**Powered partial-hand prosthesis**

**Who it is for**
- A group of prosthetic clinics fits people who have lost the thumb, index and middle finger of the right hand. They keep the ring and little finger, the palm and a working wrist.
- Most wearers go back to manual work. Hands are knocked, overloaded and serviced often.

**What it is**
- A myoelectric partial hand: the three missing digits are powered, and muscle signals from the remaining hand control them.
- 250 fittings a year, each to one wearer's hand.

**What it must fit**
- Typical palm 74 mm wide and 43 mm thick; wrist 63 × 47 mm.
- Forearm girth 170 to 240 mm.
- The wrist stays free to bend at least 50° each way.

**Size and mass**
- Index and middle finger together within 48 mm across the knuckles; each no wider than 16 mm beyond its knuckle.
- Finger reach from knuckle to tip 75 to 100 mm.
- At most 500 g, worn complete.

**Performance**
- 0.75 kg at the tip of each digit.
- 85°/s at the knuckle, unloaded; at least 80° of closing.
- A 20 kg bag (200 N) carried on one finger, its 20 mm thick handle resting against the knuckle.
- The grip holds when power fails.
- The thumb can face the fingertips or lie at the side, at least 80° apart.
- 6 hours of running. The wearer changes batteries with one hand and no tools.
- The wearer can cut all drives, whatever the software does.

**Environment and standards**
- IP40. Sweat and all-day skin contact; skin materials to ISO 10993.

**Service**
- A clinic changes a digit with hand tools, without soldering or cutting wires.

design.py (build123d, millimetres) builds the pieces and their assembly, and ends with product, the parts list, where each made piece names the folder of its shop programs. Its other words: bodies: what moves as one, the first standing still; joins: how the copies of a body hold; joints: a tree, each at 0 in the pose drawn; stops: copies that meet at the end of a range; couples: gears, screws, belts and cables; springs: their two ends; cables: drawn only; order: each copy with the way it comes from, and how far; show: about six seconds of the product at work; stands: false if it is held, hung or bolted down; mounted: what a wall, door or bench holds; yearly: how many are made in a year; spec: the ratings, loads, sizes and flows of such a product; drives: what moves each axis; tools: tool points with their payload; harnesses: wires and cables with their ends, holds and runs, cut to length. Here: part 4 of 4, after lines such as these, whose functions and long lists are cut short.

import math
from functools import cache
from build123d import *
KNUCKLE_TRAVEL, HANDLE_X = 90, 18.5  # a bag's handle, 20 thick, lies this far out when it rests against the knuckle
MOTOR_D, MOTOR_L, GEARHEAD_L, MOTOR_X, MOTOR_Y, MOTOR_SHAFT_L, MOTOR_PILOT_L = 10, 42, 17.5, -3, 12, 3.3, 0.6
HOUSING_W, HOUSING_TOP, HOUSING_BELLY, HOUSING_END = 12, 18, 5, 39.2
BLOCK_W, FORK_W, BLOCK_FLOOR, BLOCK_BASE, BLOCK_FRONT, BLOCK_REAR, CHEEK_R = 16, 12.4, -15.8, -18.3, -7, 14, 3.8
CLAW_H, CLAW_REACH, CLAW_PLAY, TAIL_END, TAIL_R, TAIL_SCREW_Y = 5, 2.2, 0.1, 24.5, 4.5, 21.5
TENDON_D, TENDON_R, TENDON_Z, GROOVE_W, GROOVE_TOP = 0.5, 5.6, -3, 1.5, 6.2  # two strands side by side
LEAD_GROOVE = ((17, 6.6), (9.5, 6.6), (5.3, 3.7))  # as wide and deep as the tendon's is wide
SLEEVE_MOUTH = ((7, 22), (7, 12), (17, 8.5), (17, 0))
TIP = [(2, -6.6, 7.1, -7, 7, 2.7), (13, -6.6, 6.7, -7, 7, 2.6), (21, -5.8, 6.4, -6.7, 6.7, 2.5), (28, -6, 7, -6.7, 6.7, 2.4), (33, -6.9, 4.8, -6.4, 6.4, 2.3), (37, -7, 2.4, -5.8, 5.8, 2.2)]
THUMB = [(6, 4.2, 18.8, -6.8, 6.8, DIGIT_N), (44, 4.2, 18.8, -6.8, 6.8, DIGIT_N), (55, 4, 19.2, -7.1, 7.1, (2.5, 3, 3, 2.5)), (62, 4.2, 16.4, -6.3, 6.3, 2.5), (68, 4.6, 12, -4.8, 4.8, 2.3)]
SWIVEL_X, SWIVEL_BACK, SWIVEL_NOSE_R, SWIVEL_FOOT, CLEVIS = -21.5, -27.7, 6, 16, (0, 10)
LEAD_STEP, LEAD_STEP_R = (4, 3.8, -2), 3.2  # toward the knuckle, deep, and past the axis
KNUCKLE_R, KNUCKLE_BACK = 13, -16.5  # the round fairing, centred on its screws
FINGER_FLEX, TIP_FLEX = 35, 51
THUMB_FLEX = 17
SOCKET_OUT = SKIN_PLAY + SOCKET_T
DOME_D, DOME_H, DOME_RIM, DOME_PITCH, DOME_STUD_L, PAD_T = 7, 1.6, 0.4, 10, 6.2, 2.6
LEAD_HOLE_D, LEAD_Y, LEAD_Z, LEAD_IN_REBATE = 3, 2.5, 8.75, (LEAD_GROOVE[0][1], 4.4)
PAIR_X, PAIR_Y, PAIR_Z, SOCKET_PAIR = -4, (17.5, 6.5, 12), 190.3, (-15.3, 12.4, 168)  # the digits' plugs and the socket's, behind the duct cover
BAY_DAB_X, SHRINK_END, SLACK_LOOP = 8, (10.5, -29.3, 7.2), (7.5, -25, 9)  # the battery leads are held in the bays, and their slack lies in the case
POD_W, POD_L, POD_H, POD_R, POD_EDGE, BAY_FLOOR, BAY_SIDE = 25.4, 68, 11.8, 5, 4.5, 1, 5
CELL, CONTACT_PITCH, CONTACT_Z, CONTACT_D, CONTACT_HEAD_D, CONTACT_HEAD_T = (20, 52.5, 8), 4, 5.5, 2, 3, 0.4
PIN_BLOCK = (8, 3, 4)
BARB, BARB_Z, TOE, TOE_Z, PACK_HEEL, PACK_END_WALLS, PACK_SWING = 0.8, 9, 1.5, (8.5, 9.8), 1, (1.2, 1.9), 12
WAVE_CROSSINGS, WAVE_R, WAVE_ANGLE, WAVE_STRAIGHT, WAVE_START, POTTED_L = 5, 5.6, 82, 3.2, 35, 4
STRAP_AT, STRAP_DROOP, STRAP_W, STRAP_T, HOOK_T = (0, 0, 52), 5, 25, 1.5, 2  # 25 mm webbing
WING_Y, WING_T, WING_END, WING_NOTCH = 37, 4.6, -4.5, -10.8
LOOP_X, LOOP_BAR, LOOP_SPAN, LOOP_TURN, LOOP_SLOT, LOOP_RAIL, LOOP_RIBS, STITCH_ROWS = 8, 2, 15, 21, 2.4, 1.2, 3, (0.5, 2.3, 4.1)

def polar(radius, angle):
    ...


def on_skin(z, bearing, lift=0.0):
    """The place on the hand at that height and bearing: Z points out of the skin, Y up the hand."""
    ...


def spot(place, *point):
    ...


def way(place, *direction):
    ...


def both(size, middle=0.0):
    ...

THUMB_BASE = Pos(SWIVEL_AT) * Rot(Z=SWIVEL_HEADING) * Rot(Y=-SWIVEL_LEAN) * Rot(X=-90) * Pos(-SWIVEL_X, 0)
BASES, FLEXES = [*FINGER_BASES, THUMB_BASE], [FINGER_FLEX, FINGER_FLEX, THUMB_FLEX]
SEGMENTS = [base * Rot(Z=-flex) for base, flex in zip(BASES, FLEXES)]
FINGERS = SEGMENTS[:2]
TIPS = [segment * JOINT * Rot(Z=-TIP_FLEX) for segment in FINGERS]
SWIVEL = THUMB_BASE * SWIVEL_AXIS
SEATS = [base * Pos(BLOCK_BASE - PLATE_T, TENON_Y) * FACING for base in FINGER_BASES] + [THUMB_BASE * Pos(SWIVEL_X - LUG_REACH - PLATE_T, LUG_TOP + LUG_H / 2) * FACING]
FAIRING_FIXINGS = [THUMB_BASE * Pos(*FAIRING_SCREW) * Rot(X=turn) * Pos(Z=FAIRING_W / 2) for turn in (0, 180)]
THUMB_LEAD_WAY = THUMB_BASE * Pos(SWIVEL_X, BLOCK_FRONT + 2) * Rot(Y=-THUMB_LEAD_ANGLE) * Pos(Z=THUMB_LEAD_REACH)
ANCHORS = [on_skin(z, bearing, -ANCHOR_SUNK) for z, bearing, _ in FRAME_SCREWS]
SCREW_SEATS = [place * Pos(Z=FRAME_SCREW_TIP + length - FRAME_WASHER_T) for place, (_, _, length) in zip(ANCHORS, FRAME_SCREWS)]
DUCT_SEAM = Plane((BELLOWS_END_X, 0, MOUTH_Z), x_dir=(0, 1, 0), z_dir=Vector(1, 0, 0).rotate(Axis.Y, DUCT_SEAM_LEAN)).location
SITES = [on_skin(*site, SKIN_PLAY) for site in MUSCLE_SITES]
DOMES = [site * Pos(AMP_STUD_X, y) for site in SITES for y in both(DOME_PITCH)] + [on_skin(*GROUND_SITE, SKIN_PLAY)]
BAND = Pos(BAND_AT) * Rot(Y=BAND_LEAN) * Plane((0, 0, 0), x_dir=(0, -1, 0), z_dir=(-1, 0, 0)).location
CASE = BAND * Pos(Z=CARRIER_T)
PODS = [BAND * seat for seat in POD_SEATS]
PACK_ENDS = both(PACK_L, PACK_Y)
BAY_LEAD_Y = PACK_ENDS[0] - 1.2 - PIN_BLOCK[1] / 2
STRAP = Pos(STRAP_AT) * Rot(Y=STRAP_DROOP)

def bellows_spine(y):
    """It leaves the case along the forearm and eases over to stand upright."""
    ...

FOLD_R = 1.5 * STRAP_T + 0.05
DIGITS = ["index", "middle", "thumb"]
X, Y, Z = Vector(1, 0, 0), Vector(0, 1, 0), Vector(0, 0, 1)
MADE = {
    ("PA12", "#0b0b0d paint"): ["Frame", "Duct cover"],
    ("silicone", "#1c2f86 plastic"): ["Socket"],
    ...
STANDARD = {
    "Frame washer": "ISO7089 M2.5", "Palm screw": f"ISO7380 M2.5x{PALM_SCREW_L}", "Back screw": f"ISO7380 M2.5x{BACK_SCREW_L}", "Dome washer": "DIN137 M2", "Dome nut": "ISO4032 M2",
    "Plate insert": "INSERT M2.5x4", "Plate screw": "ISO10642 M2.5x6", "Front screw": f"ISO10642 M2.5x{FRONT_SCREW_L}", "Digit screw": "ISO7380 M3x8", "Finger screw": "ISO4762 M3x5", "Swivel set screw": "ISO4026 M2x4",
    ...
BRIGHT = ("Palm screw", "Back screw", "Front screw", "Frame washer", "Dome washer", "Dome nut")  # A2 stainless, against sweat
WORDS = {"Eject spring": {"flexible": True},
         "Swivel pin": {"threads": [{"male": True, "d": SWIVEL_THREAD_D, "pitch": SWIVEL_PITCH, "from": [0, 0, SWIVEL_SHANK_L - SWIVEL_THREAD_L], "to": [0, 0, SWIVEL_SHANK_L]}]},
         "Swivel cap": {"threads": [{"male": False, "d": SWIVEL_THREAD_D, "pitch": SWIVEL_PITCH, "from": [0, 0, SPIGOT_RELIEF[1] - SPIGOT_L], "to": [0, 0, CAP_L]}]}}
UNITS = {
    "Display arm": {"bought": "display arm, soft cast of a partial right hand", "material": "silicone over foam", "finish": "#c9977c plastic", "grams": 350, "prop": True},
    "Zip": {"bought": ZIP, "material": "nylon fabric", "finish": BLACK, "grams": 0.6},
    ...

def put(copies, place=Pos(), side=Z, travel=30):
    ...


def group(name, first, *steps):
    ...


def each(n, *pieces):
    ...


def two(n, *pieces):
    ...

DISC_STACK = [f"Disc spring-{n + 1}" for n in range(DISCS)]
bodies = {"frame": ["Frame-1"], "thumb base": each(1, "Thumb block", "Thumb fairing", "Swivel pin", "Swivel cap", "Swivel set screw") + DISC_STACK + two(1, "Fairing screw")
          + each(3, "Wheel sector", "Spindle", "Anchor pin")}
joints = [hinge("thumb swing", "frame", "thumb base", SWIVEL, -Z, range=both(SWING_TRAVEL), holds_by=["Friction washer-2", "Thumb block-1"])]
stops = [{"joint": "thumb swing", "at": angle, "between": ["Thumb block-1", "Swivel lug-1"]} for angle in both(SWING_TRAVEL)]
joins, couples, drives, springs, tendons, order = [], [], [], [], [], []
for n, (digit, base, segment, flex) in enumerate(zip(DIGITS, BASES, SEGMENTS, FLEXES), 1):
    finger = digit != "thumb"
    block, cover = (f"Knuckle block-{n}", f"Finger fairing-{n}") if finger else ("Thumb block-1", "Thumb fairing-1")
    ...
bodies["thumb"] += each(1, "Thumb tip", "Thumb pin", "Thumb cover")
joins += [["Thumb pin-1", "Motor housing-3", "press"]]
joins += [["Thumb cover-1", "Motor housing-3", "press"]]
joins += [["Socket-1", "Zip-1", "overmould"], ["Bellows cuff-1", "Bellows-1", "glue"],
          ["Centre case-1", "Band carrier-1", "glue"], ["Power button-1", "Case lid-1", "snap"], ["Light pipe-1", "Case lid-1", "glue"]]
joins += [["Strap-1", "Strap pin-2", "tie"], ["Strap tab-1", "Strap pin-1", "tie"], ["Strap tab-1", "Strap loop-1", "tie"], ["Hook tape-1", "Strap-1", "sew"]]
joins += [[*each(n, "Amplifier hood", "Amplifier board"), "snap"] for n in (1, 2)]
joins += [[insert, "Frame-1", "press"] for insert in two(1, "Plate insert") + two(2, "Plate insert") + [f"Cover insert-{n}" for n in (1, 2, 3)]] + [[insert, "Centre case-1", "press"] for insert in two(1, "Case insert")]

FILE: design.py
for n, (pod, bay) in enumerate(zip(PODS, ("Ulnar bay-1", "Radial bay-1")), 1):
    catch, leaf, bar, pins, shell, floor, cell = each(n, "Battery catch", "Eject spring", "Strap pin", "Contact block", "Battery shell", "Battery floor", "Cell")
    joins += [[bay, "Band carrier-1", "glue"], *([part, bay, "glue"] for part in (catch, leaf, bar, pins)), [floor, shell, "glue"], [cell, floor, "glue"], [shell, catch, "snap"]]
    joins += [[contact, other, how] for contact in two(n, "Battery contact") for other, how in ((shell, "glue"), (cell, "solder"))]
    order += [group(f"bay {n}", bay, put(pins, pod, Y, 10), put(leaf, pod, Z, 15), put(catch, pod, Z, 15), put(bar, STRAP, Z, 50)),
              group(f"battery {n}", shell, put(two(n, "Battery contact"), pod, -Y, 5), put(cell, pod, -Z, 15), put(floor, pod, -Z, 10))]

order += [
    group("thumb mount", "Mounting plate-1", put("Swivel lug-1", SEATS[2]), put("Digit washer-1", SEATS[2], -Z), put("Digit screw-1", SEATS[2], -Z)),
    group("hand", "Frame-1", put([f"Cover insert-{n}" for n in (1, 2, 3)], DUCT_SEAM, -Z, 10), *(put(inserts, seat, Z, 10) for inserts, seat in zip(("Plate insert-1", "Plate insert-2", two(2, "Plate insert")), SEATS)),
          *(step for n, seat in enumerate(SEATS[:2], 1) for step in (
              put(f"Plate nut-{n}", seat, -Y, 15), put(f"Finger plate-{n}", seat), put(each(n, "Front screw", "Plate screw"), seat), {"put": [f"@{DIGITS[n - 1]} digit"], "path": [way(seat, Y * CLAW_REACH), way(seat, Z * 30)]}, put(f"Finger screw-{n}", seat, Z, 8))),
          put("@thumb mount", SEATS[2]), put(two(2, "Plate screw"), SEATS[2]), put("Friction washer-1", SWIVEL, -Z, 10), put("Friction washer-2", SWIVEL, Z, 10),
          put("@thumb digit", THUMB_BASE, X), put("Swivel pin-1", SWIVEL, -Z), *(put(disc, SWIVEL) for disc in DISC_STACK), put("Swivel cap-1", SWIVEL),
          put("Swivel set screw-1", THUMB_BASE, -Z, 10), put("Thumb fairing-1", THUMB_BASE, -Y), *(put(f"Fairing screw-{n}", place, Z, 8) for n, place in enumerate(FAIRING_FIXINGS, 1))),
    group("wrist link", "Bellows-1", put("Bellows cuff-1", BAND, -Y, 35)),
    group("lid", "Case lid-1", put("Power button-1", CASE, -Z, 10), put("Light pipe-1", CASE, Z, 10)),
    group("band", "Band carrier-1", put("Centre case-1", CASE), put(two(1, "Case insert"), CASE), put("Control board-1", CASE), *(put(f"@bay {n}", pod) for n, pod in enumerate(PODS, 1)),
          {"put": ["Strap tab-1"], "in_place": "threaded"}, put("Strap loop-1", STRAP, X)),
    {"put": ["Socket-1"]},
    put(["Zip-1", "Zip slider-1"], side=-Y),  # it comes cured into the socket
    *(put(f"Electrode dome-{n}", place, -Z, 10) for n, place in enumerate(DOMES, 1)),
    *(put(f"Amplifier board-{n}", site) for n, site in enumerate(SITES, 1)),
    *(put(copy, place) for n, place in enumerate(DOMES, 1) for copy in each(n, "Dome washer", "Dome nut")),
    *(put(f"Amplifier hood-{n}", site) for n, site in enumerate(SITES, 1)),
    put("@hand", travel=90),
    *(put(f"Socket anchor-{n}", place, -Z, 10) for n, place in enumerate(ANCHORS, 1)),
    *(put(copy, seat) for n, seat in enumerate(SCREW_SEATS) for copy in (f"Frame washer-{n + 1}", f"Back screw-{n}" if n else "Palm screw-1")),
    put("@wrist link", side=-X, travel=20), put("Duct cover-1", DUCT_SEAM, -Z), put([f"Cover screw-{n}" for n in (1, 2, 3)], DUCT_SEAM, -Z, 10),
    put("@band", BAND, -Z, 10), put("@lid", CASE), put(two(1, "Lid screw"), CASE),
    *({"put": [f"@battery {n}"], "turn": {"at": spot(pod, 0, PACK_ENDS[0], POD_H), "axis": way(pod, X), "angle": PACK_SWING}, "path": [way(pod * Rot(X=PACK_SWING), Y * 2), way(pod, Z * 20)]}
      for n, pod in enumerate(PODS, 1)),
    put("Display arm-1", side=-Z, travel=290),  # with the zip open and the fingers straightened
    {"put": ["Strap-1"], "in_place": "threaded"}, put("Hook tape-1", STRAP),  # both are sewn before the band is put on
]


def port(copy, by, place, at, out, **more):
    return {"on": copy, "by": by, "at": spot(place, *at), "out": way(place, *out), **more}


def dab(copy, place, at, run, **more):  # adhesive sealant
    return {"by": "glue", "on": copy, "at": spot(place, *at), "along": way(place, *run), **more}


def wave():
    """The loom's way up the bellows, in the band's frame: each crossing is two arcs and the straight between them."""
    arc = [Vector(-WAVE_R, 0) + polar(WAVE_R, WAVE_ANGLE * k / 4) for k in range(5)]
    step = 2 * arc[-1] + polar(WAVE_STRAIGHT, 90 + WAVE_ANGLE)
    crossing = [p + (-step.X / 2, WAVE_START) for p in arc + [step - p for p in reversed(arc)]]
    points = crossing[:1] + [Vector(p.X * (-1) ** n, p.Y + n * step.Y) for n in range(WAVE_CROSSINGS) for p in crossing[1:]]
    return [Vector(p.X, p.Y, bellows_spine(p.Y)) for p in points]


PAIRS = [Pos(PAIR_X, y, PAIR_Z) for y in PAIR_Y]
POLES = [((1, "A", colour), (2, "B", "black")) for colour in ("blue", "brown", "grey")]
CHANNELS = [(site, 3 * n + pin, pin, net, f"AWG32 {colour} PTFE flex") for n, site in enumerate(("palm", "back")) for pin, net, colour in ((1, "+3V3", "red"), (2, "GND", "black"), (3, f"EMG{n + 1}", "white"))]
MOTOR_AMPS = 0.9
WAVE = wave()
# Both collars of the bellows are potted solid round the loom: they can't fold out of their seats, and no pull reaches a plug.
# Bellows, cuff and loom are one spare part, with plugs at both ends.
wrist_loom = {
    "name": "Wrist loom", "after": "@wrist link",
    "ends": {"bridges": {"board": "Control board-1", "ref": "J1", "after": "@band"}, "inputs": {"board": "Control board-1", "ref": "J2", "after": "@band"},
             "socket": port("Socket-1", "PicoBlade 6", Pos(), SOCKET_PAIR, -Z, row=Y),
             **{digit: port("Frame-1", "PicoBlade 2", pair, (0, 0, 0), -X, keyed="by the colour of the first wire") for digit, pair in zip(DIGITS, PAIRS)}},
    "holds": {"fork": {"at": (-14, 18.5, 180), "along": -Z}, "wrist": dab("Bellows-1", Pos(), spot(BAND, WAVE[-1]) + Z * POTTED_L / 2, -Z), "neck": dab("Bellows-1", BAND, WAVE[0] - Y * POTTED_L / 2, -Y)},
    "runs": [*([digit, length, "fork"] for digit, length in zip(DIGITS, (16, 21, 17))), ["fork", 38, (-15, 19, 170), (-18.5, 16, 161), "wrist"], ["socket", 20, "wrist"],
             {"via": ["wrist", 0, *(spot(BAND, p) for p in WAVE[-2:0:-1]), "neck"], "cover": "twisted", "dressed": True}, ["neck", 19, "bridges"], ["neck", 7.3, "inputs"]],
    "wires": [[f"M{n}{pole}", f"bridges.{2 * n + 2 + pin}", f"{digit}.{pin}", f"AWG30 {colour} PTFE flex", MOTOR_AMPS] for n, digit in enumerate(DIGITS, 1) for pin, pole, colour in POLES[n - 1]]
             + [[net, f"inputs.{pin}", f"socket.{pin}", wire, 0.01] for _, pin, _, net, wire in CHANNELS],
}
digit_leads = []
for n, (digit, base, segment, pair) in enumerate(zip(DIGITS, BASES, SEGMENTS, PAIRS), 1):
    bend, end = (Vector(*at, (HOUSING_W - GROOVE_W) / 2) for at in LEAD_GROOVE[1:])
    holds = {"tube": dab(f"Motor housing-{n}", segment, (SLEEVE_MOUTH[-1][0] + 3, *LEAD_IN_REBATE), (-1, 0, 0)), "groove": dab(f"Motor housing-{n}", segment, (bend + end) / 2, end - bend)}
    lead = ["groove", 25, spot(base, 0, 0, LEAD_Z), "cheek"]
    runs = [["motor", 26, *(spot(segment, HOUSING_END - x, *LEAD_IN_REBATE) for x in (1, 5)), "tube"], {"via": ["tube", 0, spot(segment, bend + X * 5), spot(segment, bend), "groove"], "dressed": True}, lead]
    if digit == "thumb":  # its leads bend at the swivel's axis, and enter the frame on the far side
        holds.update(cheek=dab("Thumb block-1", base, (-9, -4, LEAD_Z), (-1, -0.2, 0)),
                     axis=dab("Swivel pin-1", base, (SWIVEL_X, BLOCK_FRONT + LEAD_STEP[1] - 1.2, 1.2), (-1, 0, 0.15), after="Thumb fairing-1"),
                     thenar=dab("Frame-1", THUMB_LEAD_WAY, (0, 0.8, -3.5), (0, 0, 1), after="Thumb fairing-1"))
        lead += [19.5, spot(base, KNUCKLE_BACK, -4.8, LEAD_Z), spot(base, SWIVEL_X + 2.6, -4.5, 5), "axis"]
        runs += [{"via": ["axis", 20, "thenar"], "cover": "sleeve"}, ["thenar", 62, spot(THUMB_LEAD_WAY, 0, 0, 8), (23, 29, 186), (13, 30, PAIR_Z), (10, 17, PAIR_Z), "plug"]]
    else:
        holds.update(cheek=dab(f"Knuckle block-{n}", base, (-12, 0, LEAD_Z), (-1, 0.2, 0)))
        lead += [65, spot(base, -22, LEAD_Y, LEAD_Z), spot(base, -34, LEAD_Y, LEAD_Z), "plug"]
    digit_leads += [{
        "name": f"{digit.title()} lead", "after": f"Anchor pin-{n}", "holds": holds, "runs": runs,
        "ends": {"motor": port(f"Gearmotor-{n}", "lead", segment, (MOTOR_X + MOTOR_L + 1, MOTOR_Y + 1, 2.2), (0, -1, 0.3), row=way(segment, Z), pitch=1.6),
                 "plug": port("Frame-1", "PicoBlade 2", pair, (0, 0, 0), (1, 0, 0), mates=f"Wrist loom.{digit}", after="@wrist link")},
        "wires": [[f"M{n}{pole}", f"plug.{pin}", f"motor.{pin}", f"AWG30 {colour} PTFE flex", MOTOR_AMPS] for pin, pole, colour in POLES[n - 1]]}]

electrode_loom = {
    "name": "Electrode loom", "after": "Amplifier board-2",
    "ends": {"plug": port("Socket-1", "PicoBlade 6", Pos(), SOCKET_PAIR, Z, row=Y, mates="Wrist loom.socket", after="@wrist link"),
             "palm": {"board": "Amplifier board-1", "ref": "J1"}, "back": {"board": "Amplifier board-2", "ref": "J1"},
             "ground": port("Electrode dome-5", "ring M2", DOMES[-1], (0, 0, PAD_T), (0, 1, 0), row=way(DOMES[-1], Z))},
    "holds": {"stump": dab("Socket-1", on_skin(184, 110, SOCKET_OUT), (0, 0, 1), (1, 0, 0), by="tape")},
    "runs": [["palm", 45, (31, -1, 184), (20, 6, 187), "stump"], ["ground", 19, "stump"], {"via": ["stump", 36, (-9, 11, 185), "plug"], "cover": "twisted"}, ["back", 27, "plug"]],
    "wires": [[net + ">EMG" * net.startswith("EMG"), f"plug.{pin}", f"{site}.{own_pin}", wire, 0.01] for site, pin, own_pin, net, wire in CHANNELS]
             + [["REF", "palm.4", "ground.1", "AWG32 green PTFE flex", 0.01]],
}
# On a thinner arm the pods fold further: the sleeved leads slide through the case's wall, and draw on a loop inside it.
battery_leads = [{
    "name": f"{name} battery leads", "after": "@bay 2",
    "ends": {"controller": {"board": "Control board-1", "ref": ref},
             "bay": port(f"Contact block-{n}", "lead", pod, (-side * PIN_BLOCK[0] / 2, BAY_LEAD_Y, CONTACT_Z), (-side, 0, 0), row=way(pod, Y), pitch=1.2)},
    "holds": {"slot": dab(f"{name} bay-1", pod, (-side * BAY_DAB_X, BAY_LEAD_Y, CONTACT_Z), (-side, 0, 0)),
              "sleeve": {"at": spot(CASE, side * SHRINK_END[0], *SHRINK_END[1:]), "along": way(CASE, -side, 0, 0.2)}},
    "runs": [["bay", 4, "slot"], {"via": ["slot", 13.5, "sleeve"], "cover": "shrink"}, ["sleeve", 17.5, spot(CASE, side * SLACK_LOOP[0], *SLACK_LOOP[1:]), "controller"]],
    "wires": [[net, f"controller.{pin}", f"bay.{pin}", f"AWG26 {colour} PTFE", 1.8] for pin, (net, colour) in enumerate(zip(nets, ("red", "black")), 1)],
} for n, (name, ref, side, pod, nets) in enumerate(zip(("Ulnar", "Radial"), ("J3", "J4"), (1, -1), PODS, (("VBAT", "VMID"), ("VMID", "GND"))), 1)]
stitches = [{"d": 0.5, "finish": "#3a3a3c fabric", "through": [["frame", spot(STRAP, x, -WING_Y - FOLD_R - STRAP_T / 2 - 0.2, z), way(STRAP, Z)] for z in both(STRAP_W - 3)]} for x in STITCH_ROWS]

product = {
    "name": "Myoelectric partial-hand prosthesis",
    "yearly": 250,
    "pieces": {**{name: {"folder": name.lower().replace(" ", "_"), "material": material, "finish": finish, **WORDS.get(name, {})} for (material, finish), names in MADE.items() for name in names},
               **{name: {"bought": size, **({"finish": "stainless steel"} if name in BRIGHT else {})} for name, size in STANDARD.items()}, **UNITS},
    "bodies": bodies,
    "joins": joins,
    "joints": joints,
    "stops": stops,
    "couples": couples,
    "springs": springs,
    "drives": drives,
    "tools": [{"on": f"Tip cover-{n}", "at": spot(tip, TIP[-2][0], TIP[-2][1]), "payload_kg": 0.75} for n, tip in enumerate(TIPS, 1)]
             + [{"on": "Thumb cover-1", "at": spot(SEGMENTS[2], *THUMB[-1][:2]), "payload_kg": 0.75}],
    # VM, 7.4 V, 1.8 A with three digits at rated torque: two protected cells in series, by the battery leads, through the 3 A fuse and the power switch Q1.
    # The button works Q1 through a chip of its own: held for 1.5 s, it cuts all drives whatever the controller does.
    # +3V3, 30 mA: regulator on VM, for controller, radio, motion sensor, lamp and both amplifiers.
    # Index, middle and thumb motor: bridges U11 to U13 (1.8 A), each with a shunt and a resettable fuse, by the wrist loom from J1. A motor takes 0.6 A at rated torque,
    # up to 0.9 A while it closes on the full payload with its tendon, and is held to 1 A for the 0.3 s of a stall; the fuse holds 0.75 A for good and trips at 1.5 A.
    # Palm and back electrodes: an amplifier each, by the electrode loom and the wrist loom to J2. The worms lock, so there are no brakes; there are no encoders.
    "cables": tendons + stitches,
    "harnesses": [*digit_leads, electrode_loom, wrist_loom, *battery_leads],
    "order": order,
    "show": [
        {"move": {"index knuckle": -FINGER_FLEX, "middle knuckle": -FINGER_FLEX, "thumb knuckle": -THUMB_FLEX}, "seconds": 0.7},  # open
        {"move": {"thumb swing": -10, "thumb knuckle": 56}, "seconds": 1.3},  # the thumb parks first, and its worm holds it
        {"move": {"index knuckle": 17, "middle knuckle": 17}, "seconds": 1},  # pinch
        {"move": {"index knuckle": -FINGER_FLEX, "middle knuckle": KNUCKLE_TRAVEL - FINGER_FLEX, "thumb knuckle": 5}, "seconds": 1.1},  # point
        {"move": {"thumb swing": 30}, "seconds": 0.6},
        {"move": {"thumb swing": -40, "middle knuckle": -20, "index knuckle": -20}, "seconds": 1.1},
        {"move": {"index knuckle": 38, "middle knuckle": 38, "thumb knuckle": 45}, "seconds": 1.1},  # grip
        {"move": {"thumb swing": 0, "index knuckle": 0, "middle knuckle": 0, "thumb knuckle": 0}, "seconds": 0.9},
    ],
    "stands": False,
    "mounted": ["Socket-1"],  # it is worn, not bolted down: the hand holds the socket
    # here the joints and the ways for leads are open wider than 1 mm
    "spec": {"grams": 400, "volts": 7.4, "ip": 40, "run_hours": 6,  # the mass, without the display arm, is an estimate
             "loads": [{"on": "Motor housing-1", "newtons": 200, "way": way(FINGERS[0], Y), "at": spot(FINGERS[0], HANDLE_X, HOUSING_BELLY)}]},  # a 20 kg bag at a finger's root
}
